# Delivery robot for hotels, with two closed compartments

**Who and why**
- Hotels that bring meals and parcels to rooms, at night too, with few staff.
- Two deliveries per trip. Each guest may reach only their own goods.

**Market**
- 2,000 a year, middle-priced.

**Carrying**
- 7.5 kg in each compartment, 15 kg in all.
- Boxes 350 deep x 280 wide, 250 high in one compartment and 200 in the other.
- A litre of spilt drink stays inside on a level floor.

**Size**
- At most 470 wide, 550 long, 1,100 mm high; 60 kg empty.

**Driving**
- 1.5 m/s top speed.
- 8 hours on a charge at 60 W average.
- 10 degree ramps, 15 mm sills and 35 mm lift gaps, also on damp stone.
- Stays put on a ramp without power; staff can release it and push.
- Notices people, table tops and stairs.

**Doors**
- Powered, needing no free space in front; open within 4 s.
- Closing force at most 100 N.
- No gap over 6 mm for a child's finger beside or behind a moving door.
- Stay shut without power, yet a hand can force them.

**Guest and staff**
- A standing guest confirms on a screen.
- A stop control on the front cuts drive power without software.
- The battery is changed on site with hand tools, compartments left in place.

**Charging dock (existing)**
- Two contacts on the robot's rear face, centred 110 and 134 mm above the floor, each with a flat of at least 20 x 10 mm. 25.5 V, 6 A.

**How we make things**
- Own assembly hall, small machine shop and prototype room. Suppliers cover castings, mouldings, sheet metal, extrusions, turned parts, rubber, wiring, circuit boards and coatings.

---

I size for the heaviest permitted robot: 60 kg plus 15 kg of goods. On 10 degrees that pulls back with 75 × 9.81 × sin 10° = 128 N. The rest follows from a tall, narrow body that must brake, and from doors that children will touch.

Side by side, two 280 mm boxes need 560 mm, and I have 470. So the compartments are stacked, the taller one on top, over a base holding the heaviest parts. The lower floor lies 309 mm up and the upper one 625 mm. The 81 mm between the lower cabin's ceiling and the upper floor houses the door drives.

## Grip without lifting the castors

Two driven wheels on the middle axle let the robot turn on the spot in a lift. Four castors keep it upright. If all six wheels were rigid, front castors on a 15 mm sill would raise the middle by about 8 mm and the drive wheels would hang. So the drive wheels are sprung, with 15 mm of droop and 10 mm of bump.

How hard should the springs press? On damp stone, at a friction of 0.42, the ramp needs 128 / 0.42 = 305 N on the drive wheels. Every newton there is taken from the castors, which resist nodding. I plan a quick stop at 1.8 m/s², with an estimated centre of mass 334 mm up and 2 mm ahead of the axle when empty. At 53.7 kg that is a moment of 53.7 × (1.8 × 0.334 + 9.81 × 0.002) = 33 N m. The leading castors touch 159 mm ahead, so they balance it only if the drive wheels carry no more than about 317 N. I settle on 324 N, a shade over that, so the stop is to be tested: 123 N of spring force plus about 39 N of wheel and slider on each side. Each side has two springs of 2.5 mm wire, about 3.3 N/mm each, squeezed 18.5 mm.

Geared motors would have to share the 208 mm between the sliders, where the servo driver and navigation computer stand. I take 165 mm hub motors instead, rated 6 N m, 14 N m peak. The ramp asks 128 × 0.0825 / 2 = 5.3 N m of each. Their spring-applied brakes also hold 6 N m, and a button lifts them for pushing. At 174 rpm they give 1.5 m/s.

Each axle is clamped in an aluminium slider, extruded and then milled. It runs on two hardened 12 mm posts in long ball bushes. At peak torque the tyre pushes with 14 / 0.0825 = 170 N, 95 mm below the bushes' middles. That loads each bush's ends with roughly 170 × 95 / (2 × 57) = 142 N; thrust and wheel load bring it to about 200 N, against a 657 N rating. The posts also join floor plate and deck. Their seats in both plates are reamed in one jig, because those holes set the wheels' toe.

The battery is 22.4 V, 24 Ah: 538 Wh, or 9.0 hours at 60 W. It lies over the rear castors, where its 4.9 kg holds the tail down in braking.

## Two doors inside one outline

A hinged door would sweep the corridor. If the upper door slid up 290 mm, its edge would reach 1,243 mm, over the height limit. So the upper door slides down and the lower one up, passing like sash windows, their front faces 13 mm apart. The lowered upper door covers the whole lower mouth; the raised lower door covers all but the top 45 mm of the upper one. With both doors half open both mouths would stand ajar, and a little further on the upper door's inner lip would strike the lower door, so the controller must keep one door shut while the other is open.

A door pushed at one side would rack. So each door has one worm gearmotor, which turns a cross shaft with a toothed belt at each end. The pulleys' pitch radius is 12.7 mm, so 0.65 N m gives 51 N; the current limit sets 65 N. The worm holds the door shut. A 1.8 N m slip clutch lets a hand force it at about 141 N.

The doors hang on 2 mm steel carriers that reach round the corners to profile rails. Each carrier runs in a 5 mm slot between fixed metal edges. These edges stay put, so the slots are equally narrow at every door position.

## Frame, skin and wiring

A welded tower would need its rail seats machined after welding. I bolt it instead: extruded front posts that carry the rails, stock-angle rear posts, and bent shelves. At 2,000 a year, laser-cut and bent sheet needs no dies, and an extrusion die pays for the long front posts. The middle and top shelves are aluminium to keep weight low down.

The visible skin is injection moulded. Thermoformed panels would need every boss and hook glued on. The doors, side shells, cap and liners are ABS; the base shells, which take the knocks, are PC-ABS. The fascia stands 15 mm above each cabin floor. With a foam seal round each liner this holds about 316 × 405 × 15 mm, or 1.9 litres.

A lidar looks out of the front slit. One depth camera watches the floor ahead, another looks up for table tops. Four cliff sensors look down in the corners, and sonars cover front and rear. Motors, rails, belts, castors, sensors, computers and screen are bought.

The doors carry no wires. The trunk cable climbs behind the liners to the door board, and two leads go on to the cap: one from the door board, and Ethernet from the navigation computer. Wheel leads have slack for the suspension, and leads to the base shells have loops so that a shell can be drawn off before it is unplugged.

Assembly runs upward: floor plate, castor bridges, posts and wheels, deck, tower frame, cabins, doors, side shells, cap and rear shell. The battery then slides in from behind, and the base shells close the robot last. A battery change reverses only those final steps.

## Against the brief

- **Size and mass:** met. 420 × 490 × 1,000 mm, 53.7 kg by my budget; to be weighed.
- **Boxes and load:** boxes met. The open upper door leaves 277 mm of height and the lower mouth 220 mm. The cabins narrow to 311 mm at the back and are at least 390 mm deep. The 7.5 kg in each is to be load-tested.
- **Spill:** met on the level, if the seals hold; to be tested.
- **Speed and running time:** met on paper with a new battery; the 60 W is to be measured. Below 480 / 538 = 89% of its capacity the pack no longer lasts 8 hours and must be changed.
- **Ramp:** holding is not yet sure, even on an even slope: the brakes give 145 N and damp tyres 136 N, against 128 N. The tyres' margin is thin and rests on an assumed friction, so they need a grippier compound, and it is to be tested. Releasing the brakes by button is missed with a flat battery. The button needs a reserve battery that gives 2 × 0.33 × 24 = 16 W; its cells, charging, wiring and place have to be worked out. Driving is to be tested. A sharp ramp foot uses nearly all the droop and leaves little grip, and a sharp crest reaches the bump stop: it asks for 159 × 191 / 350 × tan 10° = 15 mm, not 10. The drive wheels need more travel and softer springs, whose sizes are still to be found. Downhill the controller holds the robot to 0.3 m/s and brakes at 0.1 m/s², or it nods: the slope alone takes 53.7 × 9.81 × (sin 10° × 0.334 + 0.002) = 32 N m, and the castors balance only (53.7 × 9.81 × cos 10° − 324) × 0.159 = 31 N m. This braking adds 2 N m, and the four drive springs even out the 3 N m too much as the body rises by 3 / (4 × 3.3 × 0.159) = 1.4 mm over the axle. A quick stop there still makes it nod further, so a gentler one for slopes has to be worked out and tested. On damp stone the 8 N to spare stop 75 kg from 0.3 m/s in 75 × 0.3² / (2 × 8) = 0.4 m. They are gone at a friction of 128 / 324 = 0.395, so it may go down wet ramps only once the new tyres have stopped it there.
- **15 mm sill:** missed on damp stone. Loaded to 68.7 kg, the front castors carry about 194 N and need 194 × 1.33 = 258 N; the tyres give 136 N, enough for about 7 mm. Dry, at a friction of 0.7, they give 227 N, which is short from a standstill. The drive wheels then need a friction of 0.70 to climb the edge themselves. A slow run-up on a dry floor is to be tested. Stiffer springs would help here and spoil the braking. Question to the buyer: can such sills get wedges, 15 / tan 10° = 85 mm long?
- **35 mm gap:** met on paper; it needs about 100 N of those 136 N.
- **Door space and time:** met. 290 mm at 107 mm/s takes 2.7 s.
- **Closing force:** 65 N plus about 11 N of door weight on the lower door makes 76 N while it pushes steadily. The motor's run-on adds to that, and the clutch caps the drive's part only at about 141 N, so the peak on impact isn't shown: it has to be calculated and tested.
- **Finger gaps:** met beside the doors at 5 mm while nothing pushes. I estimate that 12 N at mid-length would bend an aluminium door guard by 1 mm, and a harder push goes past the limit. The guard is therefore milled from steel bar, so that 1 mm takes 3 × 12 = 36 N; to be tested. In the outer slot the edge bar, 30 × 4 mm against the guard's 19 × 5 mm, gives as well: 1 mm at 36 × (30 × 4³) / (19 × 5³) = 29 N. So 36 × 29 / (36 + 29) = 16 N open that slot by 1 mm, and whether a child's finger pushes harder is to be tested. If it does, both bars need a stiffer section. Met behind them while they stand fully open or shut, at 5 mm: plain doors would leave 9 mm behind the raised lower door and 22 mm behind the lowered upper one, so both have inward lips. The lower door's is 4 mm deep and runs along its bottom edge. The upper door's is 17 mm deep and lies flat at 930 mm, just below the corners of its stepped top edge. With the door open it stands at 930 − 290 = 640 mm, level with the fascia's rim, so that no finger gets in under it. The lower door ends at 635 mm, 3 mm below that lip. While a door still crosses its mouth, a finger can be caught under or over a lip. There only the force limit protects, so the need is missed while a door moves: each mouth's rim must get a sensing edge that stops the door.
- **Shut without power, forced by hand:** staying shut is met, by the worm. The clutch lets a door be forced, but a shut door lies nearly flush and has no handle, so whether a hand finds enough grip for 141 N is to be tested; if not, each door must get a recessed grip. While one door stands open, the upper door's lip blocks the other after 3 mm or 33 mm, so the open one must be pushed shut first.
- **Own goods only:** met while only one door is open at a time, but anyone who pulls with about 141 N can force a door. The end switches can report it. Question to the buyer: is an alarm enough then?
- **Screen:** met; 10.1 inches, on top, tilted 7 degrees toward the guest.
- **Stop control:** met only if no software times the delay. Each of its two contacts holds its own drive relay, and these drop 1.2 s after a quick stop begins. That takes a hardware timer, whose circuit is still to be designed. At 160 mm above the floor, though, a bystander must stoop to it. A second button in series must go beside the screen, where room has to be found, and its lead to both relays has to be worked out.
- **Battery change:** met; eight shell screws and two strap screws. Two of the shell screws sit under the rim, 40 mm above the floor, and need a short angled key. Two more sit 185 mm deep in the rear slit and need a long one.
- **Dock:** met. The contacts have a flat of about 27 × 12 mm at the given heights.
- **People, tables, stairs:** to be tested. There is no contact bumper. One in front must start the quick stop, and its give limits the speed near people; its form, give and switches have to be worked out.
- **Price and volume:** not costed; the parts list must be priced before release. The processes suit 2,000 a year if the small machine shop or a supplier can mill 4,000 each of the sliders, door guards, edge bars, front posts and rear posts, which is to be settled too.

One more weak spot: if the supply fails at speed, the brakes can stop the empty robot at 145 / 53.7 = 2.7 m/s², and it nods onto its front castors. Falling right over would take 9.81 × 157 / 334 = 4.6 m/s².

## Open points

- The model that follows doesn't have the grippier tyres, reserve battery, second stop button, bumper, longer wheel travel, sensing edges and hardware timer for the stop control yet.
- Its release waits for these seven, for the sums and tests named above, and for the buyer's answers on the sills and on forced doors.

design.py (build123d, millimetres) builds the pieces and their assembly, and ends with product, the parts list, where each made piece names the folder of its shop programs. Its other words: bodies: what moves as one, the first standing still; joins: how the copies of a body hold; joints: a tree, each at 0 in the pose drawn; stops: copies that meet at the end of a range; couples: gears, screws, belts and cables; rolls: how it runs on the floor; springs: their two ends; cables: drawn only; order: each copy with the way it comes from, and how far; show: about six seconds of the product at work; along: threaded on before the wire is fixed; carries: the load of its use; yearly: how many are made in a year; spec: the ratings, loads, sizes and flows of such a product; drives: what moves each axis; tools: tool points with their payload. Part 1 of 4:

FILE: design.py
"""Two-cabin hotel delivery robot: differential-drive base, cabin tower with two sliding doors, touchscreen cap."""

import math
from functools import cache

from build123d import *


# Skin. Its pieces share one origin: on the floor, under the middle of the drive axle; the robot drives toward -y.
# Right and left are as seen from the front.
WIDTH, DEPTH, CORNER = 400, 490, 72
CX, CY = WIDTH / 2 - CORNER, DEPTH / 2 - CORNER  # centres of the corner arcs
FACE_Y = DEPTH / 2
WALL = 3
ROOT_R = WALL / 2  # in the corners where two walls of a moulding meet
DRAFT, SHUT_OFF = 0.6, 4  # SHUT_OFF: where the halves of a mould meet along its pull
SEAM, PANEL_SEAM = 0.5, 1.5  # PANEL_SEAM: between panels that hang on different pieces of the frame
FRONT, REAR = -1, 1
SIDES = (1, -1)
SKIRT_Z, SHOULDER_Z, WAIST_Z, SILL_FOOT, SILL_Z = 40, 232, 276, 275.5, 283
SEAM_Z, BROW_Z, BRIM_Z = 932, 954, 975
BROW_Y, BROW_R = (-227, -203), (20, 10)  # the cap's edge steps down round the front corners in an S

# Base shells
BULGE_X, WAIST_X, BULGE_LEAN = 210, 202, 5.5
SPLIT_Y = 12
SKIRT_R, SKIRT_LIP = 5, 7
GATE_HALF, GATE_DEEP = 5, 2.2  # the mouldings' edge gates
CHEEK_Z, CHEEK_DEEP = (94, 183, 191), 4  # the lamp's cheek sinks in from its foot up to a crease
SHIELD_X = (27, 84)
SLIT = {FRONT: (-118, 229, 254, 1.5), REAR: (60, 203, 238, 0.7)}  # back wall, floor, ceiling, the floor's fall in degrees
LAMP_Z, LAMP_X, LAMP_Y = (161, 180), (80, 91), (-191, -181)  # ends of the lens at its lower and upper edge
LENS_T, LENS_LEDGE, LENS_HEEL = 1.7, 2.5, 9
LENS_GATE_X, GATE_POCKET = 112, (15, 0.7)  # a pocket in the rebate's lower wall takes the vestige of the lens's gate
LIDAR_WINDOW = 64  # the shell slides on over the lidar's head
SLIT_DIMPLE_X, SLIT_DIMPLE_D = 42, 11
FLOOR_NOTCH = (46, -221)  # width and end of the notch in the slit's floor, in which a depth camera stands ahead of the lidar
CEILING_WINDOW, CEILING_WINDOW_Y = (64, 53), -214.5  # the other depth camera looks down through it
BUTTON_Z, WELL_D, WELL_DEEP = 160, 54, 24
SONAR_Z, SONAR_PITCH, SONAR_D, SONAR_PAD = 207, 20, 12, (58, 23)
REAR_SONAR_Z, REAR_SONAR_X, REAR_SONAR_FACE = 258, (-128, 0, 128), (44, 15)
SONAR_SEAT_Y, SONAR_SCREW_X = 226, 28
CONTACT_Z, CONTACT_FACE = (110, 134), (30, 12)
CONTACT_SEAT_Y, CONTACT_SCREW_X = 235, 26
CONTACT_T, CONTACT_TAB = 0.8, (8, 6.3)  # quick-connect tab 6.3 x 0.8, IEC 61210
PANEL_HOLE = 22.3  # for 22 mm buttons and sensors, IEC 60947-5-1
SLIT_BUTTON_X, SLIT_BUTTON_Z = 182, 220.5  # main switch on the left and brake release on the right, in the rear slit's back wall, a finger deep from the side
GRILLE_Y, GRILLE_Z, GRILLE_D, GRILLE_PITCH = -142, 121, 46, 5
EAR_Z, EAR_Y, EAR_R, EAR_SEAT_X, LUG_T = (63, 209), 0, 8, 208.3, 4
SKIRT_SCREW = (45, 228)
LAMP_BOARD_Y, LAMP_SCREWS = 222, ((94, 152), (150, 152))

# Doors, rear shell and cap
DOOR_GAP = 2  # between a door's wing and the side shell
SIDE_EDGE_Y, FASCIA_EDGE_Y, PANEL_TOP = CY + SEAM, CY + 1.5, SEAM_Z - PANEL_SEAM
DOOR_EDGE_Y, REAR_EDGE_Y = SIDE_EDGE_Y + DOOR_GAP, SIDE_EDGE_Y + PANEL_SEAM
RIB_T = 1.8
LAP, LAP_T, LAP_GAP, LAP_START_Y = 5, 1.8, 1.2, -135  # a tongue on the side shells lies behind their seams
INSET = {"upper": 0, "lower": 13}
DOOR_Z = {"upper": (574, BROW_Z - 1), "lower": (SILL_Z + 1, 635)}
TRAVEL = {"upper": -290, "lower": 260}
DOORS = tuple(INSET)
FINGER_GAP = 3  # between the upper door's return lip and the lower door
BACK_GAP = 5  # between the fascia and the lips that close the room behind an open door
RECESS_X, RECESS_Z, RECESS_DEEP = 124, (330, 905), 12
RECESS_NOTCH = (44, 12, 3)  # in the middle of its upper edge
REAR_SCREW_X, REAR_WELL_R = 85, 1  # the fillet in each well leaves the screw's head a flat seat
RAMP, RAMP_Y, CREST_R, RIDGE_X, RIDGE_FALL = 7, (-225, -29), 120, 140, (55, 30)
GLASS, GLASS_Y, DISPLAY, DISPLAY_Y = (270, 188, 1.1), -125, (229, 149, 6), -112
CAMERA_Y, CAMERA_Z, CAMERA_SCREW_X, CAMERA_WINDOW_D = -203, 966.5, 17, 10  # reads a courier's code through the glass
CAMERA_BARREL, CAMERA_RING = (9, 9.5), (14, 12)  # diameter and height; the foam ring's is the free one
SCREEN_BOARD_Z = 975
MIC_Y, MIC_Z, MIC_R, MIC_SCREW_R = 40, 987.5, 35, 24
MIC_D, MIC_H, MIC_DUCT_D = 6, 4, 5.2  # a duct leads from each hole in the cap down to its microphone
MIC_SEAL_BORE, MIC_SEAL_T, MIC_SQUEEZE = 2, 2, 0.6  # a foam ring seals each microphone to its duct
CAP_STUD, CAP_SCREW = (146, -180), (110, 214)
KEY_SLIDE, KEY_SLOT, KEY_ENTRY, KEY_LIP = 8, 6.5, 10.5, 2  # cap and side shells slide forward into keyholes and are screwed from behind
STUD_D, DATUM_STUD_D = 5.5, 6.3  # a side shell stands on its two lowest studs, which fill their slots; the others leave it room to grow
KEY_PAST, KEY_DATUM = 0.5, (DATUM_STUD_D - KEY_SLOT) / 2  # a slot's last centre, past the stud's: the front post's slot ends on its datum stud and so sets the door gap

# Cabins and tower frame
CABIN_W, CABIN_D, CABIN_R = 320, 409, 12  # at the mouth; the cabins narrow toward the back by their draft
CABIN = {"upper": (625, 315), "lower": (309, 235)}  # floor, height
FASCIA_INSET, FASCIA_TOP, FASCIA_SCREW_X = 25, 965, (-75, 0, 75)
MOUTH_Y = FASCIA_INSET + WALL - FACE_Y
CABIN_LIP = 15  # the fascia stands above each floor, and keeps goods off the doors and spilt drink in the cabin
SEAL_W, SEAL_T, SEAL_SQUEEZE = 5, 3, 1
LINER_INSET = FASCIA_INSET + WALL + SEAL_T - SEAL_SQUEEZE
LINER_FLANGE, PIP_D = (310, 25), 10  # above and below each mouth; the fascia is screwed down on it until its pips meet, and these set the seal's squeeze
RIM_SCREW, RIM_GRIP, RIM_BOSS, RIM_WELL_D = (145, 12), 3.6, 8.5, 6.2  # RIM_SCREW: in the flange's corners, from the middle and from the cabin
LINER_PAD, LINER_PAD_X, CABIN_LAMP = (20, 340, 4), (-115, 0, 115), 22
PEG_X, PEG_D, PEG_HOLE = 125, 6.5, 8  # a liner's back floats along y on two pegs in a cross bar
FRAME_X, FRAME_FRONT_Y, FRAME_REAR_Y = 163.5, LINER_INSET + WALL - FACE_Y, 202
SHELF_T, SHELF_FLANGE, SHELF_NUT = 2, 18, 11.5
SHELF_Z = {"bottom": CABIN["lower"][0] - WALL - LINER_PAD[2], "middle": CABIN["upper"][0] - WALL - LINER_PAD[2], "top": 946}  # the face away from the flanges
SHELF_WAY = {"bottom": -1, "middle": -1, "top": 1}
SHELF_SCREW_Y = (-140, -18, 178)
LINER_SHELVES = {"upper": ("middle", "top"), "lower": ("bottom",)}  # the shelves behind each liner's flanges
POST_Z, POST_Y, POST_WEB = (284, 964), (-172, 0), 4.5
ANGLE = (50, 20, 5)
BAR_Z, BAR_H, BAR_T, BAR_SCREW_X = (493, 755), 30, 4, 176
DATUM_STUDS, SIDE_STUDS = ((-148, 304), (165, 344)), ((-18, 520), (-18, 880), (165, 904))
STUDS = DATUM_STUDS + SIDE_STUDS
SIDE_SCREW, SIDE_SCREW_HOLE = (165, 570), 6  # the screw only clamps; it is reached through the bay between the cabins
SILL_SCREW = (90, -197)

# Door drives
CARRIER_T, CARRIER_H, CARRIER_ARM, CARRIER_OFF = 2, 290, 30, 7  # CARRIER_OFF: from the door's face to the carrier
CARRIER_X = {"upper": 189.5, "lower": 178}  # the inner face, which lies on the carriage
CARRIER_Z = {"upper": 622, "lower": 332}
DOOR_SCREW_X = (100, 118)
RAIL_Y = {"upper": -85, "lower": -160}
RAIL_W, RAIL_H, RAIL_PITCH, CARRIAGE, CARRIAGE_HOLES = 9, 6.5, 20, (40, 20, 10), (16, 15)  # miniature profile rail, size 9
BELT_BEHIND, SHAFT_Z, BELT_SPAN = 42, 577, 350
BELT_PITCH, BELT_W, PULLEY_TEETH, PULLEY_L = 2, 6, 40, 16  # GT2
PITCH_R = PULLEY_TEETH * BELT_PITCH / (2 * math.pi)
PAD_X = {"upper": FRAME_X + 7, "lower": FRAME_X + POST_WEB}  # the post's face under each belt
PULLEY_OFF = 4
BELT_OFF = PULLEY_OFF + 11.5
SHAFT_D, SHAFT_L, SHAFT_FLAT, SHAFT_CHAMFER = 7.96, 376, 0.5, 0.8  # runs in sintered bushes 8 x 12
MOTOR_X, MOTOR_HOLES, MOTOR_HUB = 60, ((-35, -15), (-35, 15), (13, -15), (13, 15)), 38
BRACKET_T, BRACKET_SCREWS = 3, ((21, -8), (21, 30))
MOUNTS, MOUNT_HOLE, MOUNT_FLANGE = MOTOR_HOLES[1:3], 12, (16, 1.5)  # the gearbox rides on its shaft; two soft mounts pass its torque to the bracket
TENSIONER_T, TENSIONER_SCREW = 5, (6.5, 23)
CLAMP_SCREW = (8.5, 7)  # ahead of the belt, above and below the clamp's middle
CLAMP_H, CLAMP_SUNK = 8, 2
BUFFER_D, BUFFER_H, BUFFER_CORE, BUFFER_FOOT = 8, 8.5, 5, (7, 1)  # a steel pin in a polyurethane sleeve ends each rail, and the carrier passes over it
SWITCH_L, SWITCH_H = 22, 8.5
SWITCH_Y = {"upper": RAIL_Y["upper"], "lower": -149}
POST_CABLE_Y, POST_CABLE_Z, POST_CABLE_D = {"upper": -64.5, "lower": -132}, 555, 10
POST_CLIP_Z, POST_CLIP_H = (355, 435, 515, 625, 705, 785, 865), 4

# Slot guards. Each carrier runs in a slot of 5 mm between fixed metal edges, too little for a child's finger: post lip, lower carrier, door guard, upper carrier, edge bar
SLOT_PLAY = 1.5
POST_LIP_X, POST_LIP_Y = CARRIER_X["lower"] - SLOT_PLAY, (-174, -171.5)
GUARD, GUARD_NOSE, GUARD_L = (5, 19), 2, 674  # thickness and width; the nose leaves room for the carriage's screws behind it
GUARD_X = CARRIER_X["upper"] - SLOT_PLAY - GUARD[0]  # its inner face
GUARD_Y, GUARD_Z, GUARD_SPAN = -163, 622, 600  # its screws stand just beyond the carriers' sweep
EDGE_BAR, EDGE_REBATE = (4, 30, 617), (2, 6)  # the light band beside the slot: it backs the side shell's edge, whose hooks slide into its rebate
EDGE_X, EDGE_BACK_Y = WIDTH / 2 - WALL - EDGE_BAR[0], EDGE_BAR[1] - SIDE_EDGE_Y
HOOK_Z, HOOK_L, HOOK_GRIP, HOOK_PLAY = (480, 620, 760, 900), 20, 4.5, 0.2
SPACER_D = 15

# Chassis
FLOOR_Z, FLOOR_T, FLOOR_CHAMFER = SKIRT_Z + WALL, 4, 0.5
FLOOR_TOP = FLOOR_Z + FLOOR_T
DECK_Z, DECK_T, DECK = 186, 3, (370, 408)
DECK_TOP = DECK_Z + DECK_T
WHEEL_D, WHEEL_W, TRACK, AXLE_D, AXLE_AF = 165, 45, 330, 16, 14
AXLE_Z = WHEEL_D / 2
GUIDE_X, GUIDE_Y, GUIDE_D = 121, 42, 11.96  # runs in linear ball bushes LM12LUU
SPIGOT_HOLE, SPIGOT_D, SPIGOT_L, SPIGOT_LEAD = 8, 7.97, 2.6, 0.3  # holes reamed in one jig set the posts' pitch and the wheels' toe
DROOP, BUMP = 15, 10
STOP_BORE = 11.6  # the rubber stops grip the posts
SLIDER_Z, SLIDER_H, SLIDER_W, SLIDER_LIP, SLIDER_HOLE = 65, 60, 34, 2, 14
BUSH_D, BUSH_L, SEAT_WASHER = 21, 57, (13, 24, 2.5)  # each bush is shut in between the slider's lip and the spring's washer
AXLE_CAP, AXLE_SCREW, ACCESS_D = (33, 50, 8), (8, 16), 12
SPRING_WIRE, SPRING_D, SPRING_COILS, SPRING_FREE = 2.5, 24, 12, 78  # 123 N a wheel: enough to grip, too little to lift the castors
SPRING_Z = SLIDER_Z + SLIDER_LIP + BUSH_L + SEAT_WASHER[2]
SPRING_FITTED = DECK_Z - SPRING_Z
CASTOR_X, CASTOR_Y, CASTOR_D, CASTOR_W, CASTOR_TREAD = 122, 175, 75, 58, 17
CASTOR_H, CASTOR_TRAIL, CASTOR_HOLES, CASTOR_SWING = 92, 16, 46, 124
BRIDGE_T, BRIDGE_Y, BRIDGE_X, BRIDGE_SCREW = 4, (80, 110, 226), (136, 190), (30, 90)
BRIDGE_TOP = CASTOR_H + BRIDGE_T
BRIDGE_CABLE_Z, BRIDGE_CABLE_D = (FLOOR_TOP + BRIDGE_TOP) / 2, 10
PILLAR = (160, 190)
BOX, BOX_Y, BOX_SCREW = (150, 76), 40, (81, 25)  # servo driver and computer
SPEAKER_X, SPEAKER_SCREW_Y = 179, 18
BATTERY, BATTERY_Y = (228, 140, 80), 136  # over the rear castors, where its weight holds the tail down in braking
TRAY_T, TRAY_LIP, TRAY_SCREW, BATTERY_STRIP, BATTERY_STRIP_X = 1.5, 20, (60, 126), (20, 126, 4), 78
BATTERY_Z = BRIDGE_TOP + TRAY_T + BATTERY_STRIP[2]
STRAP_W, STRAP_SCREW, BATTERY_PAD = 56, (18, 218), (50, 90, 3)
FLOOR_SENSOR_Y = -190
CLIFF, CLIFF_SCREW_X, CLIFF_WINDOW = (156, 214), 10, 8  # one in each corner, beyond and outboard of its castor
NECK_X, NECK_T, NECK_FLANGE, NECK_BOLT_X, NECK_BOLT_Y = 129, 3, 30, 148, (-85, 27)
LIDAR_Y, LIDAR_HOLES, LIDAR_NECK_D = -150, 54, 48
DEPTH_CAMERA, DEPTH_TILT, DEPTH_SCREW_X, DEPTH_PLUG = (44, 14, 9), 25, 15, (12, 6)
DEPTH_Y = {"up": -198, "down": -160}  # the brackets' screws, on the deck and under the bottom shelf
DEPTH_T, DEPTH_FOOT, DEPTH_FOOT_X = 1.5, (12, 5), 31  # the foot reaches so far ahead of its screws, and behind them
DEPTH_LEGS = (21, 16, 20)  # upright, tilted seat, and the roof that closes the notch behind the camera
DECK_WAYS, DECK_WAY = ((-55, -104), (60, -104), (-45, 46), (60, 46)), (72, 18)

# Boards
BOARD_T, BOARD_CORNER, BOARD_HOLE, STANDOFF_L = 1.6, 2, 3.2, 10
BOARD = {"power": (140, 120), "control": (80, 80), "door": (100, 70), "screen": (100, 70)}
BOARD_AT = {"power": (-42, -29), "control": (72, -32), "door": (0, 125), "screen": (0, 125)}
LAMP_BOARD, LAMP_BOARD_AT, LAMP_PLUG = (78, 34), (122, 163), (0, -8)
MAIN_FUSE = (-46, 51)
PLUGS = {  # where each lead's keyed plug stands on its board
    "power": {"battery": (-22, 52), "drive": (-35, -53), "charge": (29, 53), "computer": (46, 52), "trunk": (62, 32), "control": (63, -12), "switch": (-14, 29), "stop": (20, -54),
              "left brake": (34, -54), "right brake": (44, -54), "release": (22, 10), "gauge": (36, 37)},
    "control": {"front sonar": (-22, -33), "front right": (-7, -33), "front left": (5, -33), "driver": (21, -33), "power": (-34, 0),
                "rear sonar": (-22, 33), "rear right": (-7, 33), "rear left": (5, 33), "computer": (21, 33), "floor": (34, 0),
                "front right cliff": (34, -22), "front left cliff": (34, -11), "rear left cliff": (34, 11), "rear right cliff": (34, 22)},
    "door": {"upper": (-26, -28), "lower": (26, -28), "upper low": (-44, -16), "upper high": (-44, -5.5), "lower low": (-44, 5.5), "lower high": (-44, 16),
             "trunk": (-26, 28), "cap": (-4, 28), "upper lamp": (18, 28), "lower lamp": (30, 28)}}

# Holes
CLEAR = {3: 3.4, 4: 4.5, 5: 5.5, 6: 6.6}
CLINCH = {3: (4.2, 6.3, 1.5), 4: (5.4, 7.9, 2), 6: (8.7, 11, 4)}  # hole, body, height
STANDOFF_D, PILOT, SMALL_PILOT = 4.2, 2.3, 1.8
WASHER = (4.3, 9, 0.8)
COUNTERSINK = 9  # for M4, ISO 10642
UP, DOWN = (Align.CENTER, Align.CENTER, Align.MIN), (Align.CENTER, Align.CENTER, Align.MAX)


def tan(degrees):
    return math.tan(math.radians(degrees))


def at(point, way=(0, 0, 1), x=None):
    """A place whose z points along way."""
    return Location(Plane(origin=point, x_dir=x or ((0, 1, 0) if way[0] else (1, 0, 0)), z_dir=way))


def across(y):
    """An upright sketch plane at y: x to the right, z up; it faces the front."""
    return Plane.XZ.offset(-y)


def corners(x, y):
    return [(i * x, j * y) for j in (-1, 1) for i in SIDES]


def board_holes(name):
    return corners(BOARD[name][0] / 2 - 5, BOARD[name][1] / 2 - 5)


def board_posts(name):
    return [(BOARD_AT[name][0] + x, BOARD_AT[name][1] + y) for x, y in board_holes(name)]


def pair(x, y):
    return [(s * x, y) for s in SIDES]


def rail_x(door):
    return CARRIER_X[door] - CARRIAGE[2]


def rail_length(door):
    return abs(TRAVEL[door]) + CARRIAGE[0]


def rail_z(door):
    return CARRIER_Z[door] + (CARRIER_H + TRAVEL[door]) / 2


def rail_holes(door):
    count = (rail_length(door) - 10) // RAIL_PITCH + 1
    return [(k - (count - 1) / 2) * RAIL_PITCH for k in range(count)]


def rail_screws(door):
    holes = rail_holes(door)
    return [rail_z(door) + holes[round(k * (len(holes) - 1) / 5)] for k in range(6)]


def buffers_z(door):
    return [rail_z(door) + k * (rail_length(door) + BUFFER_D) / 2 for k in (-1, 1)]


def switches_z(door):
    """The end switches' screws: the carrier's edge covers each tip at one end of its travel."""
    return [rail_z(door) + k * ((CARRIER_H + abs(TRAVEL[door])) / 2 + SWITCH_L / 2 - 6) for k in (-1, 1)]


def shaft_y(door):
    return RAIL_Y[door] + BELT_BEHIND


def arms_z(door):
    return [CARRIER_Z[door] + CARRIER_ARM / 2, CARRIER_Z[door] + CARRIER_H - CARRIER_ARM / 2]


def shelf_nut_z(name):
    return SHELF_Z[name] + SHELF_WAY[name] * SHELF_NUT


def guard_screws():
    return [(GUARD_Y, GUARD_Z + k * GUARD_SPAN / 2) for k in (-1, 1)]


def frame_screws(*shelves):
    """(x, z) of the screws that pass fascia and liner flange into these shelves."""
    return [(x, shelf_nut_z(name)) for name in shelves for x in FASCIA_SCREW_X]


def rim_screws(cabin):
    """The screws that draw the fascia to a liner's flanges, each where it enters the flange. The lower liner's top has no shelf behind it, and takes three more."""
    (floor, height), (corner, beyond) = CABIN[cabin], RIM_SCREW
    low, high = floor - beyond, floor + height + beyond
    found = pair(corner, low) + pair(corner, high) + [(x, high) for x in FASCIA_SCREW_X if cabin == "lower"]
    return [(x, -CY - math.sqrt((CORNER - LINER_INSET) ** 2 - max(abs(x) - CX, 0) ** 2), z) for x, z in found]


def slit_screw_z(end):
    return (DECK_TOP + SHELF_Z["bottom"] - SHELF_T) / 2 - (24 if end == REAR else 0)


def post_face_x(y):
    return FRAME_X + (POST_WEB if y < 0 else ANGLE[2])


def waist_z(y):
    """The base's upper edge falls away from the split by its draft."""
    return WAIST_Z - abs(y - SPLIT_Y) * tan(DRAFT)


def waist_plane(end):
    return Plane(origin=(0, SPLIT_Y, WAIST_Z - 0.02), z_dir=(0, end * tan(DRAFT), 1))


def lap_x(y):
    """Where an ear of the rear base shell lies on its lug."""
    return BULGE_X - WALL + (SPLIT_Y - y) * tan(DRAFT)


def ramp_plane(y):
    """The cap's sloping top at y."""
    return Plane(origin=(0, y, BRIM_Z + (y - RAMP_Y[0]) * tan(RAMP)), x_dir=(1, 0, 0), z_dir=(0, -tan(RAMP), 1))


# ---------------------------------------------------------------- moulded skin

def tower(inset, z0, z1):
    """The tower's outline, drawn in by inset, from z0 to z1."""
    with BuildPart() as body:
        with BuildSketch(Plane.XY.offset(z0)):
            RectangleRounded(WIDTH - 2 * inset, DEPTH - 2 * inset, CORNER - inset)
        extrude(amount=z1 - z0)
    return body.part


def side_cut(*points, radius=0):
    """A body right across the robot, with these (y, z) as its side view; a third number rounds that corner."""
    with BuildPart() as body:
        with BuildSketch(Plane.YZ) as view:
            Polygon(*[point[:2] for point in points], align=None)
            if radius:
                fillet(view.vertices(), radius)
            for y, z, r in [point for point in points if point[2:]]:
                fillet(view.vertices().sort_by_distance((y, z))[0], r)
        extrude(amount=WIDTH * 0.6, both=True)
    return body.part


def boss(seat, way, length, d, bore=0, deep=0, lean=DRAFT):
    """A drafted screw boss that runs from its seat along way. Its hole is straight where the screw or insert sits, and cored on with draft."""
    with BuildPart() as post:
        with Locations(at(seat, way)):
            Cone(d / 2, d / 2 + length * tan(lean), length, align=UP)
            if bore:
                Cylinder(bore / 2, min(deep, 7), align=UP, mode=Mode.SUBTRACT)
            if deep > 7:
                with Locations((0, 0, 7)):
                    Cone(bore / 2, bore / 2 - (deep - 7) * tan(DRAFT), deep - 7, align=UP, mode=Mode.SUBTRACT)
    return post.part


def corners_on(part, tool):
    """The sharp edges of a part that lie on the skin of the body which was cut from it, or added to it."""
    skin, faces, found = tool.shell(), part.faces(), ShapeList()
    for edge in part.edges().filter_by(lambda e: skin.distance_to(e @ 0.5) < 0.001):
        normals = [face.normal_at(edge @ 0.5) for face in faces if any(edge.is_same(e) for e in face.edges())]
        if normals[0].get_angle(normals[-1]) > 45:
            found.append(edge)
    return found


def base_plan(end, z, inset, cheek=0, top=False):
    """Half of the base's outline: flat end, round corners, and sides that bulge out to the split."""
    r, y, lean = CORNER - inset, CY - cheek, math.radians(0.7 if top else BULGE_LEAN)
    nose, split = (CX, end * (y + r)), ((WAIST_X if top else BULGE_X) - inset, SPLIT_Y - end)
    knee = (CX + r * math.cos(lean), end * (y + r * math.sin(lean)))
    with BuildSketch(Plane.XY.offset(z)) as plan:
        with BuildLine() as edge:
            TangentArc(nose, knee, tangent=(1, 0))
            if top:
                Line(knee, split)
            else:
                TangentArc(knee, split, tangent=(math.sin(lean), -end * math.cos(lean)))
            mirror(edge.edges(), about=Plane.YZ)
            Line(nose, (-nose[0], nose[1]))
            Line(split, (-split[0], split[1]))
        make_face()
    return plan.sketch.face()


@cache
def base_body(end, inset):
    """One half of the base as a solid, drawn in by inset: cheeks, shield, shoulder, slit and button well."""
    foot, crease, brow = CHEEK_Z
    back, floor, ceiling, fall = SLIT[end]
    run = abs(end * (FACE_Y + 10) - back)
    with BuildPart() as body:
        loft([base_plan(end, SKIRT_Z - 5, inset), base_plan(end, foot, inset), base_plan(end, crease, inset, CHEEK_DEEP), base_plan(end, brow, inset),
              base_plan(end, SHOULDER_Z, inset), base_plan(end, WAIST_Z, inset, top=True)], ruled=True)
        split(bisect_by=Plane(origin=(0, end * (FACE_Y - SKIRT_LIP - 1), SKIRT_Z + inset), z_dir=(0, -end * tan(DRAFT), 1)), keep=Keep.TOP)
        fillet([e for e in body.faces().sort_by(Axis.Z)[0].edges() if abs(e.center().Y - SPLIT_Y) > 2], SKIRT_R - inset)
        split(bisect_by=waist_plane(end), keep=Keep.BOTTOM)
        for sunk in (0, CHEEK_DEEP + 1):
            with BuildSketch(across(end * (FACE_Y - inset - sunk))):
                low, high = (x + 1.2 * sunk for x in SHIELD_X)
                Polygon((-low, foot - 2), (low, foot - 2), (high, brow + 2), (-high, brow + 2), align=None)
        loft()
        slit = side_cut((back - end * inset, floor - inset), (back + end * run, floor - inset - run * tan(fall)),
                        (back + end * run, ceiling + inset + run * tan(DRAFT)), (back - end * inset, ceiling + inset), radius=0 if inset else ROOT_R)
        add(slit, mode=Mode.SUBTRACT)
        if inset:
            fillet(corners_on(body.part, slit), ROOT_R)
        if end == FRONT:
            with BuildPart(mode=Mode.SUBTRACT) as well:
                with Locations(at((0, -FACE_Y - 1, BUTTON_Z), (0, 1, 0))):
                    Cone(WELL_D / 2 + inset, WELL_D / 2 + inset - 7, WELL_DEEP + 1 + inset, align=UP)
            mouth, bottom = corners_on(body.part, well.part).sort_by(Axis.Y)
            fillet(mouth if inset else bottom, ROOT_R)
    return body.part


def lamp_outline(inset):
    """The room of the front right lens, seen from the front and from the side."""
    z0, z1 = LAMP_Z[0] + inset - 0.2, LAMP_Z[1] - inset + 0.2
    with BuildPart() as room:
        with BuildSketch(across(-FACE_Y - 5)) as view:
            Polygon((LAMP_X[0] + inset, z0), (BULGE_X + 10, z0), (BULGE_X + 10, z1), (LAMP_X[1] + inset, z1), align=None)
            fillet(view.vertices().sort_by(Axis.X)[0], 3 - inset / 2)
            fillet(view.vertices().group_by(Axis.Y)[-1].sort_by(Axis.X)[0], 10 - inset)
        extrude(amount=-CORNER - 5, taper=DRAFT)
        add(side_cut((-FACE_Y - 10, z0 - 0.1), (LAMP_Y[0] - inset, z0 - 0.1, LENS_HEEL - inset), (LAMP_Y[1] - inset, LAMP_Z[1] + 1), (-FACE_Y - 10, LAMP_Z[1] + 1)), mode=Mode.INTERSECT)
    return room.part


@cache
def cheek(inset):
    with BuildPart() as body:
        loft([base_plan(FRONT, CHEEK_Z[0], inset), base_plan(FRONT, CHEEK_Z[1], inset, CHEEK_DEEP)], ruled=True)
    return body.part


@cache
def lamp_seats(end):
    """Both lens rebates of one half, each with its window."""
    with BuildPart() as seat:
        add(lamp_outline(0))
        with BuildSketch(across(-FACE_Y)):
            with Locations((LENS_GATE_X, LAMP_Z[0])):
                Trapezoid(GATE_POCKET[0], 2 * GATE_POCKET[1], 30, rotation=180)
        extrude(amount=-10)
        add(cheek(LENS_T + 0.1), mode=Mode.SUBTRACT)
        add(lamp_outline(LENS_LEDGE))
        add(cheek(WALL + 1), mode=Mode.SUBTRACT)
        mirror(about=Plane.YZ)
    return seat.part if end == FRONT else seat.part.rotate(Axis.Z, 180)


def ear(play):
    """The lobes where the two halves of the base lap at the split."""
    with BuildPart() as lobes:
        with BuildSketch(Plane.YZ.offset(BULGE_X - WALL - 2)):
            for z in EAR_Z:
                with Locations((EAR_Y, z)):
                    Circle(EAR_R + play)
                Polygon((EAR_Y, z - EAR_R - play), (SPLIT_Y + 2, z - EAR_R - play - 2), (SPLIT_Y + 2, z + EAR_R + play + 2), (EAR_Y, z + EAR_R + play), align=None)
        extrude(amount=WALL + 4)
        if not play:
            with BuildSketch():
                root, tip = SPLIT_Y + SEAM / 2, EAR_Y - EAR_R - 1
                Polygon((lap_x(root), root), (lap_x(tip), tip), (2 * BULGE_X - WALL - lap_x(tip) - 0.1, tip), (BULGE_X - 0.1, root), align=None)
            extrude(amount=WAIST_Z, mode=Mode.INTERSECT)
        mirror(about=Plane.YZ)
    return lobes.part


def lugs():
    """Ribs inside the front half that end under the ears"""
    root, tip, inner = SPLIT_Y - SEAM / 2, EAR_Y - EAR_R - 2, BULGE_X - WALL - LUG_T
    with BuildPart() as ribs:
        for z in EAR_Z:
            with BuildSketch(Plane.XY.offset(z - 10)) as plan:
                Polygon((inner, root), (inner - 1.6, -135), (inner + 2, -90), (lap_x(tip), tip), (lap_x(root), root), align=None)
            add(extrude(plan.sketch, amount=20, dir=(0, 0, 1), mode=Mode.PRIVATE) & side_cut((root, z - 5), (root, z + 5), (-135, z + 6.6), (-135, z - 6.6)))
        mirror(about=Plane.YZ)
    return ribs.part


def lidar_notch():
    """Open to the rear, so that the shell slides on round the lidar's neck and the depth camera."""
    (width, end), r = FLOOR_NOTCH, LIDAR_NECK_D / 2 + 2
    half = [(width / 2, end), (r, LIDAR_Y), (r + 2, SLIT[FRONT][0] + 6)]
    with BuildPart() as notch:
        with BuildSketch(Plane.XY.offset(SLIT[FRONT][1] - 7)) as plan:
            Polygon(*half, *[(-x, y) for x, y in half[::-1]], align=None)
            fillet(plan.vertices().group_by(Axis.Y)[0], 1)
        extrude(amount=15)
        split(bisect_by=Plane(origin=(0, end, SLIT[FRONT][1] - 2.5), z_dir=(0, -tan(SHUT_OFF), 1)), keep=Keep.BOTTOM)
    return notch.part


def ceiling_window(height):
    with BuildPart() as window:
        with BuildSketch(Plane.XY.offset(SLIT[FRONT][2])):
            with Locations((0, CEILING_WINDOW_Y)):
                RectangleRounded(*CEILING_WINDOW, 3)
        extrude(amount=height)
    return window.part


def grille_holes():
    rows = [((i + j % 2 / 2) * GRILLE_PITCH, j * GRILLE_PITCH * math.sqrt(3) / 2) for i in range(-5, 6) for j in range(-5, 6)]
    return [(GRILLE_Y + y, GRILLE_Z + z) for y, z in rows if math.hypot(y, z) < GRILLE_D / 2]


def skirt_opening(end):
    with BuildPart() as opening:
        extrude(base_plan(end, 0, SKIRT_LIP), amount=SKIRT_Z + 5, dir=(0, 0, 1))
        with BuildSketch():  # tabs for the floor plate's screws
            with Locations(*pair(SKIRT_SCREW[0], end * (SKIRT_SCREW[1] + 6))):
                Trapezoid(26, 28, 82, rotation=0 if end == FRONT else 180)
        extrude(amount=SKIRT_Z + 5, mode=Mode.SUBTRACT)
    return opening.part


def base_shell(end, seats):
    """What both halves share: the wall, its bosses, the lamp seats and the screw holes. seats: (x, y, z) of further bosses."""
    seats = seats + [(s * x, LAMP_BOARD_Y, z) for x, z in LAMP_SCREWS for s in SIDES]
    with BuildPart() as shell:
        add(base_body(end, 0))
        add(base_body(end, WALL), mode=Mode.SUBTRACT)
        add(skirt_opening(end), mode=Mode.SUBTRACT)
        split(bisect_by=across(SPLIT_Y + end * SEAM / 2), keep=Keep.TOP if end == FRONT else Keep.BOTTOM)
        for x, y, z in seats:
            sunk = CHEEK_DEEP * (z - CHEEK_Z[0]) / (CHEEK_Z[1] - CHEEK_Z[0]) if z < CHEEK_Z[1] and abs(x) > SHIELD_X[1] else 0
            wall = CY - sunk + math.sqrt((CORNER - WALL) ** 2 - max(abs(x) - CX, 0) ** 2)
            add(boss((x, end * y, z), (0, end, 0), wall - y + (1.5 if abs(x) > CX else 0.5), 6.5, PILOT, wall - y - 0.5))
        add(lamp_seats(end), mode=Mode.SUBTRACT)
        with Locations((0, end * (FACE_Y - SKIRT_LIP + GATE_DEEP / 2), SKIRT_Z - 0.7)):
            Box(2 * GATE_HALF, GATE_DEEP, 4)  # the gate's stub under the rim
        with Locations(*[at((s * NECK_BOLT_X, SLIT[end][0], slit_screw_z(end)), (0, end, 0)) for s in SIDES],
                       *[(s * SKIRT_SCREW[0], end * SKIRT_SCREW[1], SKIRT_Z) for s in SIDES]):
            Cylinder(CLEAR[4] / 2, 2 * WALL + 2, mode=Mode.SUBTRACT)
    return shell.part


@cache
def make_front_base_shell():
    back, floor, ceiling, _ = SLIT[FRONT]
    with BuildPart() as shell:
        add(base_shell(FRONT, [(s * SONAR_SCREW_X, SONAR_SEAT_Y, SONAR_Z) for s in SIDES]))
        add(ear(SEAM), mode=Mode.SUBTRACT)
        add(lugs())
        with Locations(*[at((s * BULGE_X, EAR_Y, z), (1, 0, 0)) for z in EAR_Z for s in SIDES]):
            Cylinder(2, 16, mode=Mode.SUBTRACT)  # heat-set insert M3
        add(lidar_notch(), mode=Mode.SUBTRACT)
        add(ceiling_window(2 * WALL), mode=Mode.SUBTRACT)
        with BuildSketch(across(back - 2)):  # the lidar passes through the slit's back wall
            with Locations((0, (floor + ceiling) / 2)):
                RectangleRounded(LIDAR_WINDOW, ceiling - floor - 4, 2)
        extrude(amount=-WALL - 4, mode=Mode.SUBTRACT)
        with Locations(*[at((x, back, z), (0, 1, 0)) for x, z in pair(SLIT_DIMPLE_X, (floor + ceiling) / 2)]):
            Cylinder(SLIT_DIMPLE_D / 2, 0.6, align=UP, mode=Mode.SUBTRACT)
        with BuildSketch(across(-FACE_Y)):
            with Locations((0, SONAR_Z)):
                SlotOverall(*SONAR_PAD)
        extrude(amount=-0.6, mode=Mode.SUBTRACT)
        with Locations(*[at((s * SONAR_PITCH / 2, -FACE_Y, SONAR_Z), (0, 1, 0)) for s in SIDES]):
            Cylinder(SONAR_D / 2 + 0.2, 3 * WALL, mode=Mode.SUBTRACT)
        with Locations(at((0, WELL_DEEP - FACE_Y, BUTTON_Z), (0, 1, 0))):
            Cylinder(PANEL_HOLE / 2, 3 * WALL, mode=Mode.SUBTRACT)
        with Locations(*[at((s * WIDTH / 2, y, z), (1, 0, 0)) for y, z in grille_holes() for s in SIDES]):
            Cylinder(1.1, 16, mode=Mode.SUBTRACT)
    return shell.part


@cache
def make_rear_base_shell():
    seats = [(x + s * SONAR_SCREW_X, SONAR_SEAT_Y, REAR_SONAR_Z) for x in REAR_SONAR_X for s in SIDES]
    seats += [(s * CONTACT_SCREW_X, CONTACT_SEAT_Y, z) for z in CONTACT_Z for s in SIDES]
    with BuildPart() as shell:
        add(base_shell(REAR, seats))
        add(ear(0))
        with Locations(*[at((s * EAR_SEAT_X, EAR_Y, z), (s, 0, 0)) for z in EAR_Z for s in SIDES]):
            Cylinder(CLEAR[3] / 2, 2 * WALL, mode=Mode.SUBTRACT)
            Cylinder(3.2, WALL, align=UP, mode=Mode.SUBTRACT)  # the screw's head lies flush
        with BuildSketch(across(FACE_Y + 1)):
            with Locations(*[(x, REAR_SONAR_Z) for x in REAR_SONAR_X]):
                SlotOverall(REAR_SONAR_FACE[0] + SEAM, REAR_SONAR_FACE[1] + SEAM)
            with Locations(*[(0, z) for z in CONTACT_Z]):
                RectangleRounded(CONTACT_FACE[0] + 1, CONTACT_FACE[1] + 1, 0.5)
        extrude(amount=10, taper=DRAFT, mode=Mode.SUBTRACT)
        with Locations(*[at((x, SLIT[REAR][0], z), (0, 1, 0)) for x, z in pair(SLIT_BUTTON_X, SLIT_BUTTON_Z)]):
            Cylinder(PANEL_HOLE / 2, 3 * WALL, mode=Mode.SUBTRACT)
        with BuildSketch(across(FACE_Y)):  # seat of the rating plate
            with Locations((0, LAMP_Z[0] + 11)):
                RectangleRounded(90, 30, 4)
        extrude(amount=0.6, mode=Mode.SUBTRACT)
    return shell.part


def make_lens(side):
    with BuildPart() as lens:
        add(lamp_outline(0.25))
        add(cheek(0), mode=Mode.INTERSECT)
        add(cheek(LENS_T), mode=Mode.SUBTRACT)
        if side < 0:
            mirror(about=Plane.YZ, mode=Mode.REPLACE)
    return lens.part


def make_right_lens():
    return make_lens(1)


def make_left_lens():
    return make_lens(-1)


def sill_room():
    with BuildPart() as room:
        add(tower(WALL, SILL_FOOT, SILL_Z - WALL))
        draft(room.faces().filter_by(lambda f: abs(f.normal_at().Z) < 0.1), Plane.XY.offset(SILL_FOOT), 1)
    return room.part


def sill_step():
    """The room behind the skirt's two ends, which lean so that the mould's halves shut there at an angle."""
    under, drop = SILL_Z - WALL, SILL_Z - WALL - SILL_FOOT + 1
    return side_cut((-FASCIA_EDGE_Y, under), (-FASCIA_EDGE_Y - drop * tan(SHUT_OFF), under - drop), (0, under - drop), (0, under))


def make_sill():
    top = SHELF_Z["bottom"] - SHELF_T
    with BuildPart() as sill:
        add(tower(0, SILL_FOOT, SILL_Z))
        draft(sill.faces().filter_by(lambda f: abs(f.normal_at().Z) < 0.1), Plane.XY.offset(SILL_FOOT), 1)
        fillet(sill.edges().group_by(Axis.Z)[-1], 1.5)
        add(sill_room(), mode=Mode.SUBTRACT)
        split(bisect_by=across(-FASCIA_EDGE_Y), keep=Keep.TOP)
        add(sill_step(), mode=Mode.SUBTRACT)
        for s in SIDES:
            add(boss((s * SILL_SCREW[0], SILL_SCREW[1], top), (0, 0, -1), top - SILL_Z + 1, 6.5, PILOT, top - SILL_Z))
    return sill.part


def u_panel(inset, *view):
    """A wall that follows the tower's outline, cut to a side view."""
    with BuildPart() as panel:
        add(tower(inset, WAIST_Z, BRIM_Z))
        add(tower(inset + WALL, WAIST_Z, BRIM_Z), mode=Mode.SUBTRACT)
        add(side_cut(*view), mode=Mode.INTERSECT)
    return panel.part


def edge_fall(inset):
    """The draft of a panel's top and bottom edge, from its face to its wing."""
    return (CORNER - inset) * tan(DRAFT)


def make_door(door):
    (z0, z1), inset = DOOR_Z[door], INSET[door]
    y, fall = inset - FACE_Y, edge_fall(inset)
    step = [(BROW_Y[1] - 0.5, SEAM_Z - 1, BROW_R[1]), (BROW_Y[0] - 0.5, z1 - 0.2, BROW_R[0])] if door == "upper" else []
    with BuildPart() as panel:
        add(u_panel(inset, (y - 1, z0), (-DOOR_EDGE_Y, z0 + fall), (-DOOR_EDGE_Y, SEAM_Z - 1.3 if step else z1 - fall), *step, (y - 1, z1)))
        lip = side_cut((y - 1, z0), (-DOOR_EDGE_Y, z0 + fall), (-DOOR_EDGE_Y, z0 + WALL - fall), (y - 1, z0 + WALL))
        lip_end = INSET["lower"] - FINGER_GAP if door == "upper" else FASCIA_INSET - BACK_GAP
        add((tower(inset + 1, z0, z1) - tower(lip_end, z0, z1)) & lip)
        fillet(corners_on(panel.part, tower(inset + WALL, z0 + WALL / 2, z0 + 2 * WALL)).filter_by(lambda e: e.length > CORNER), ROOT_R)
        if door == "upper":  # a second lip, which is level with the fascia's rim when the door is open
            rim = CABIN[door][0] + CABIN_LIP - TRAVEL[door]
            high_lip = side_cut((y - 1, rim - RIB_T), (-DOOR_EDGE_Y, rim - RIB_T + 0.3), (-DOOR_EDGE_Y, rim - 0.3), (y - 1, rim))
            add((tower(inset + 1, z0, z1) - tower(FASCIA_INSET - BACK_GAP, z0, z1)) & high_lip)
        for x, z in [(s * x, z) for x in DOOR_SCREW_X for z in arms_z(door) for s in SIDES]:
            add(boss((x, y + CARRIER_OFF, z), (0, -1, 0), CARRIER_OFF - WALL + 0.5, 8))
            with Locations(at((x, y + CARRIER_OFF, z), (0, -1, 0))):
                Cylinder(2, 5, align=UP, mode=Mode.SUBTRACT)  # heat-set insert M3
        with BuildSketch(across(y + WALL)):  # stiffening ribs
            with Locations((0, (z0 + z1) / 2)):
                with GridLocations(1, (z1 - z0 - 40) / 3, 1, 4):
                    Rectangle(170, RIB_T)
                with GridLocations(168.2, 1, 2, 1):
                    Rectangle(RIB_T, z1 - z0 - 40)
        extrude(amount=-WALL)
    return panel.part


def make_upper_door():
    return make_door("upper")


def make_lower_door():
    return make_door("lower")


def rim_seats():
    return [at((x, y - RIM_GRIP, z), (0, -1, 0)) for cabin in CABIN for x, y, z in rim_screws(cabin)]


def rim_wells():
    """The rim screws' heads lie sunk in the fascia, clear of the lower door's carriers."""
    with BuildPart() as wells:
        with Locations(*rim_seats()):
            Cone(RIM_WELL_D / 2, RIM_WELL_D / 2 + 0.1, 2 * WALL, align=UP)
    return wells.part


def make_fascia():
    y, fall = FASCIA_INSET - FACE_Y, edge_fall(FASCIA_INSET)
    frame_seats = [at((x, y, z), (0, -1, 0)) for x, z in frame_screws(*SHELF_Z)]
    with BuildPart() as pips:
        with Locations(*frame_seats, *rim_seats()):
            Cone(PIP_D / 2, PIP_D / 2 + 0.4, 20)
        add(tower(FASCIA_INSET + 1, SILL_Z, FASCIA_TOP), mode=Mode.INTERSECT)
        add(tower(LINER_INSET, SILL_Z, FASCIA_TOP), mode=Mode.SUBTRACT)
    with BuildPart() as fascia:
        add(u_panel(FASCIA_INSET, (y - 1, SILL_Z + SEAM), (-FASCIA_EDGE_Y, SILL_Z + SEAM + fall), (-FASCIA_EDGE_Y, FASCIA_TOP - fall), (y - 1, FASCIA_TOP)))
        for floor, height in CABIN.values():
            with BuildSketch(across(y - 1)):
                with Locations((0, floor + (height + CABIN_LIP) / 2)):
                    RectangleRounded(CABIN_W, height - CABIN_LIP, CABIN_R)
            extrude(amount=-28, taper=-DRAFT, mode=Mode.SUBTRACT)
        add(pips.part)
        add(rim_wells(), mode=Mode.SUBTRACT)
        for d, seats in ((CLEAR[4], frame_seats), (CLEAR[3], rim_seats())):
            with Locations(*seats):
                Cylinder(d / 2, 4 * WALL, mode=Mode.SUBTRACT)
    return fascia.part


def side_outline(grown):
    """The side shell's outline in (y, z), grown at its three seams."""
    rear, top = SIDE_EDGE_Y + grown, PANEL_TOP + grown
    with BuildSketch() as outline:
        Polygon(*[(y, waist_z(y) + PANEL_SEAM - grown) for y in (-SIDE_EDGE_Y, SPLIT_Y, rear)], (rear, top), (-SIDE_EDGE_Y, top), align=None)
    return outline.sketch


def lap_band(inner, outer, x0, x1):
    """A band along the right side shell's seams: from inner to outer beyond its edge, and from x0 to x1."""
    with BuildPart() as band:
        with BuildSketch(Plane.YZ.offset(x0)):
            add(side_outline(outer))
            add(side_outline(inner), mode=Mode.SUBTRACT)
            with Locations((LAP_START_Y, 0)):
                Rectangle(FACE_Y, 2 * BRIM_Z, align=(Align.MAX, Align.CENTER), mode=Mode.SUBTRACT)
        extrude(amount=x1 - x0, dir=(1, 0, 0))
    return band.part


def hooks():
    """They slide forward over the edge bar's tongue, with a lead-in at the tip."""
    x, under, stem, tip = WIDTH / 2 - WALL, EDGE_X + HOOK_PLAY, EDGE_BACK_Y + SEAM, EDGE_BACK_Y - HOOK_GRIP
    jaw = EDGE_X + EDGE_REBATE[0] - HOOK_PLAY
    with BuildPart() as row:
        with BuildSketch(*[Plane.XY.offset(z) for z in HOOK_Z]):
            Polygon((x, stem), (x, stem + RIB_T + 0.1), (under, stem + RIB_T), (under, tip), (jaw - 0.7, tip), (jaw - 0.05, tip + 1.5), (jaw, stem), align=None)
        extrude(amount=HOOK_L / 2, both=True)
    return row.part


def make_side_shell(side):
    x, foot = WIDTH / 2, GUARD_Z - EDGE_BAR[2] / 2 - 1
    lap = x - WALL - LAP_GAP
    with BuildPart() as shell:
        with BuildSketch(Plane.YZ.offset(x - WALL)):
            add(side_outline(0))
        extrude(amount=WALL)
        add(lap_band(-RIB_T, 0, lap, x - WALL))
        add(lap_band(-RIB_T, LAP, lap - LAP_T, lap))
        add(hooks())
        with BuildSketch(Plane.YZ.offset(x - WALL)):  # ribs behind the carriers' sweep
            with Locations(*[(75, z) for z in range(340, 900, 130)]):
                Rectangle(150, RIB_T)
            with Locations((0.9, 600), (149.1, 600)):
                Rectangle(RIB_T, 520)
        extrude(amount=-WALL)
        with BuildSketch(Plane.YZ.offset(x - WALL)):  # closes the foot of the door slot, under the edge bar
            with Locations((1.2 - SIDE_EDGE_Y, (SILL_Z + 1 + foot) / 2)):
                Rectangle(2, foot - SILL_Z - 1)
        extrude(amount=GUARD_X + GUARD[0] + SEAM + WALL - x, taper=DRAFT)
        for y, z in (*STUDS, SIDE_SCREW):
            length = x - WALL - post_face_x(y)
            with BuildSketch(Plane.YZ.offset(x - WALL)):  # gussets, which bridge the keyhole
                with Locations(*[(y, z + k * 5.8) for k in SIDES]):
                    Rectangle(RIB_T, 4)
            extrude(amount=-length, taper=DRAFT)
            add(boss((post_face_x(y), y, z), (1, 0, 0), length + 0.5, 9.5, 5, length))  # heat-set insert M4
        if side < 0:
            mirror(about=Plane.YZ, mode=Mode.REPLACE)
    return shell.part


def make_right_side_shell():
    return make_side_shell(1)


def make_left_side_shell():
    return make_side_shell(-1)

def rear_body(inset, z0, z1):
    """The tower's back as a solid, drawn in by inset, with its sunk panel and the screw wells."""
    low, high = RECESS_Z
    floor = Plane(origin=(0, FACE_Y - inset, low), z_dir=(0, high - low, RECESS_DEEP))
    with BuildPart() as recess:
        for sunk in (-5, RECESS_DEEP + 1):
            with BuildSketch(across(FACE_Y - inset - sunk)):
                with Locations((0, (low + high) / 2 - 20)):
                    RectangleRounded(2 * (RECESS_X + inset / 2) - sunk, high - low + 40 + inset - sunk, 12)
        loft()
        if not inset:
            split(bisect_by=floor, keep=Keep.TOP)
            fillet(recess.faces().sort_by(Axis.Y)[0].edges(), ROOT_R)
    with BuildPart() as body:
        add(tower(inset, z0, z1))
        add(recess.part, mode=Mode.SUBTRACT)
        if inset:
            fillet(corners_on(body.part, recess.part).group_by(Axis.Y)[-1], ROOT_R)
            add(tower(inset, z0, z1).split(floor, Keep.BOTTOM))
        with BuildSketch(across(FACE_Y - inset)):
            with Locations((0, high)):
                RectangleRounded(RECESS_NOTCH[0] + 2 * inset, 2 * (RECESS_NOTCH[1] + inset), 4 + inset)
        extrude(amount=RECESS_NOTCH[2], taper=3, mode=Mode.SUBTRACT)
        for x, z in [(s * REAR_SCREW_X, z) for z in BAR_Z for s in SIDES]:
            with BuildPart(mode=Mode.SUBTRACT) as well:
                with Locations(at((x, FRAME_REAR_Y + BAR_T + WALL - inset, z), (0, 1, 0))):
                    Cone(5 + inset, 5.6 + inset, 45, align=UP)
            bottom, mouth = corners_on(body.part, well.part).sort_by(Axis.Y)
            fillet(mouth if inset else bottom, ROOT_R if inset else REAR_WELL_R)
    return body.part


def make_rear_shell():
    z0, z1, fall = waist_z(FACE_Y) + PANEL_SEAM, PANEL_TOP, edge_fall(0)
    with BuildPart() as shell:
        add(rear_body(0, z0 - 1, SEAM_Z))
        add(rear_body(WALL, z0 - 1, SEAM_Z), mode=Mode.SUBTRACT)
        add(side_cut((FACE_Y + 1, z0), (FACE_Y + 1, z1), (REAR_EDGE_Y, z1 - fall), (REAR_EDGE_Y, z0 + fall)), mode=Mode.INTERSECT)
        with Locations(*[at((s * REAR_SCREW_X, FRAME_REAR_Y + BAR_T, z), (0, 1, 0)) for z in BAR_Z for s in SIDES]):
            Cylinder(CLEAR[4] / 2, 3 * WALL, mode=Mode.SUBTRACT)
    return shell.part


@cache
def cap_body(inset):
    """The cap as a solid, drawn in by inset: a flat brim, and a ridge that carries the screen."""
    y0, y1 = RAMP_Y
    top = BRIM_Z - inset
    knee, tail = (y1, top + (y1 - y0) * tan(RAMP)), (FACE_Y - 10, top - 1)
    with BuildSketch(Plane.YZ) as view:
        with BuildLine():
            Polyline(knee, (y0 - 4, top - 4 * tan(RAMP)), (y0 - 4, top - 2), (tail[0], top - 2), tail)
            crest = JernArc(knee, (1, tan(RAMP)), CREST_R, -RAMP)
            TangentArc(crest @ 1, tail, tangent=(1, 0))
        make_face()
    x, (out, down) = RIDGE_X - inset / 4, RIDGE_FALL
    with BuildPart() as body:
        loft([view.sketch.face().moved(Pos(u, 0, v)) for u, v in ((-x - out, -down), (-x, 0), (x, 0), (x + out, -down))], ruled=True)
        split(bisect_by=Plane.XY.offset(top - 1.5), keep=Keep.TOP)
        with BuildPart() as brim:
            add(tower(inset, SEAM_Z - inset, top))
            draft(brim.faces().filter_by(lambda f: abs(f.normal_at().Z) < 0.1), Plane.XY.offset(SEAM_Z), DRAFT)
            fillet(brim.edges().group_by(Axis.Z)[-1], 3.5 - inset)
    return body.part


def brow_cut():
    return side_cut((-FACE_Y - 5, SEAM_Z - 5), (-CY, SEAM_Z - 5), (-CY, SEAM_Z), (BROW_Y[1], SEAM_Z, BROW_R[1]), (BROW_Y[0], BROW_Z, BROW_R[0]), (-FACE_Y - 5, BROW_Z))


def mic_points(count, r):
    return [(r * math.sin(2 * math.pi * k / count), MIC_Y + r * math.cos(2 * math.pi * k / count)) for k in range(count)]


@cache
def make_cap():
    seats = [(x, y, SHELF_Z["top"] + SHELF_T, 9.5, 5) for x, y in pair(*CAP_STUD) + pair(*CAP_SCREW)]  # heat-set inserts M4
    seats += [(s * CAMERA_SCREW_X, CAMERA_Y, CAMERA_Z, 5.5, SMALL_PILOT) for s in SIDES] + [(x, y, MIC_Z, 5.5, SMALL_PILOT) for x, y in mic_points(3, MIC_SCREW_R)]
    seats += [(x, y, SCREEN_BOARD_Z, 6.5, PILOT) for x, y in board_posts("screen")]
    seats += [(x, y, MIC_Z + MIC_H + MIC_SEAL_T - MIC_SQUEEZE, MIC_DUCT_D, 0) for x, y in mic_points(6, MIC_R)]  # the ducts end on one level
    with BuildPart() as cap:
        add(cap_body(0))
        add(cap_body(WALL), mode=Mode.SUBTRACT)
        add(brow_cut(), mode=Mode.SUBTRACT)
        for x, y, z, d, bore in seats:
            roof = max(p.Z for p, _ in cap_body(WALL).find_intersection_points(Axis((x, y, z), (0, 0, 1))))
            add(boss((x, y, z), (0, 0, 1), roof - z + 1, d, bore, roof - z - 0.5) & cap_body(1.5))
        with BuildSketch(ramp_plane(GLASS_Y)):
            RectangleRounded(GLASS[0] + SEAM, GLASS[1] + SEAM, 6.25)
        extrude(amount=-GLASS[2] - 0.1, mode=Mode.SUBTRACT)
        with BuildSketch(Plane.XY.offset(BRIM_Z - WALL)):
            with Locations((0, DISPLAY_Y)):
                RectangleRounded(DISPLAY[0] + 3, DISPLAY[1] + 3, 2)
            with Locations((0, CAMERA_Y)):
                Circle(5.5)
            with Locations(*mic_points(6, MIC_R)):
                Circle(0.8)
        extrude(amount=40, mode=Mode.SUBTRACT)
    return cap.part


def liner_body(cabin, wall):
    """A cabin's room, grown by wall, about the middle of its mouth."""
    with BuildPart() as body:
        for y in (0, CABIN_D + wall):
            lean = y * tan(DRAFT)
            with BuildSketch(across(y)):
                with Locations((0, -lean)):  # the floor stays level
                    RectangleRounded(CABIN_W + 2 * (wall - lean), CABIN[cabin][1] + 2 * (wall - lean), CABIN_R + wall - lean)
        loft()
        fillet(body.edges().group_by(Axis.Y)[-1], 5 + wall)
    return body.part


def make_liner(cabin):
    floor, height = CABIN[cabin]
    middle, reach = floor + height / 2, FRAME_REAR_Y + BAR_T - MOUTH_Y
    rim = [(x, y - MOUTH_Y, z - middle) for x, y, z in rim_screws(cabin)]
    with BuildPart() as liner:
        with BuildSketch(across(0)):  # the flanges
            RectangleRounded(LINER_FLANGE[0], height + 2 * LINER_FLANGE[1], 6)
        extrude(amount=-20, taper=2)
        add(tower(LINER_INSET + WALL, -height, height).moved(Pos(0, -MOUTH_Y, 0)), mode=Mode.SUBTRACT)
        for x, y, z in rim:
            add(boss((x, y + RIM_BOSS, z), (0, -1, 0), RIM_BOSS - 1, 6, lean=2))
        add(liner_body(cabin, WALL))
        add(liner_body(cabin, 0), mode=Mode.SUBTRACT)
        add(tower(LINER_INSET, -height, height).moved(Pos(0, -MOUTH_Y, 0)), mode=Mode.INTERSECT)
        fillet(corners_on(liner.part, liner_body(cabin, WALL)).filter_by(lambda e: abs(e.center().X) < CX), ROOT_R)  # the flanges' roots
        for d, seats in ((PILOT, rim), (CLEAR[4], [(x, 0, z - middle) for x, z in frame_screws(*LINER_SHELVES[cabin])])):
            with Locations(*[at(seat, (0, 1, 0)) for seat in seats]):
                Cylinder(d / 2, 2 * RIM_BOSS + 1, mode=Mode.SUBTRACT)
        for x, z in pair(PEG_X, BAR_Z[cabin == "upper"] - middle):
            add(boss((x, reach, z), (0, -1, 0), reach - CABIN_D - WALL + 0.5, PEG_D, 3.5, 7, lean=2))
        add(boss((0, reach, 0), (0, -1, 0), reach - CABIN_D - WALL + 0.5, 5, lean=1.5))  # the sprue's stub
        with Locations(at((0, CABIN_D, height / 2 - CABIN_LAMP), (0, 1, 0))):
            Cylinder(3, 4 * WALL, mode=Mode.SUBTRACT)  # the lamp's lead
    return liner.part


def make_upper_liner():
    return make_liner("upper")


def make_lower_liner():
    return make_liner("lower")


# ---------------------------------------------------------------- chassis and frame

def holes(d, points, z=0):
    """Upright through holes, as a body to cut with. A hole of a thread's own size is tapped."""
    with BuildPart() as pins:
        with Locations(*[(x, y, z) for x, y in points]):
            Cylinder(d / 2, 16)
    return pins.part


def flange(edge, out, up, length, height, t):
    """A square bend with an inner radius of t, and its leg. edge: the middle of the outside corner; out: the way its outer face looks."""
    with BuildPart() as leg:
        with BuildSketch(Plane(origin=edge, x_dir=out, z_dir=Vector(out).cross(Vector(up)))):
            with Locations((-2 * t, 2 * t)):
                Circle(2 * t)
                Circle(t, mode=Mode.SUBTRACT)
                Rectangle(2 * t, 2 * t, align=(Align.MIN, Align.MAX), mode=Mode.INTERSECT)
            with Locations((0, 2 * t)):
                Rectangle(t, height - 2 * t, align=(Align.MAX, Align.MIN))
        extrude(amount=length / 2, both=True)
    return leg.part


def bent_section(path, t, r=None):
    """The section of a bent sheet: path is its middle line, with corners of inner radius r."""
    ways = [(Vector(b) - Vector(a)).normalized() for a, b in zip(path, path[1:])]
    left = [Vector(-w.Y, w.X) * (t / 2) for w in ways]
    shifts = [left[0], *((a + b) / (1 + a.dot(b) / a.dot(a)) for a, b in zip(left, left[1:])), left[-1]]
    sides = {s: [Vector(p) + shift * s for p, shift in zip(path, shifts)] for s in SIDES}
    with BuildSketch() as section:
        Polygon(*sides[-1], *sides[1][::-1], align=None)
        for k, (a, b) in enumerate(zip(ways, ways[1:]), 1):
            for s in SIDES:
                fillet(section.vertices().sort_by_distance(sides[s][k])[0], (r or t) + (0 if a.cross(b).Z * s > 0 else t))
    return section.sketch


def bridge_screws(end):
    return [(k * BRIDGE_SCREW[0], end * BRIDGE_SCREW[1]) for k in (-3, -1, 1, 3)]
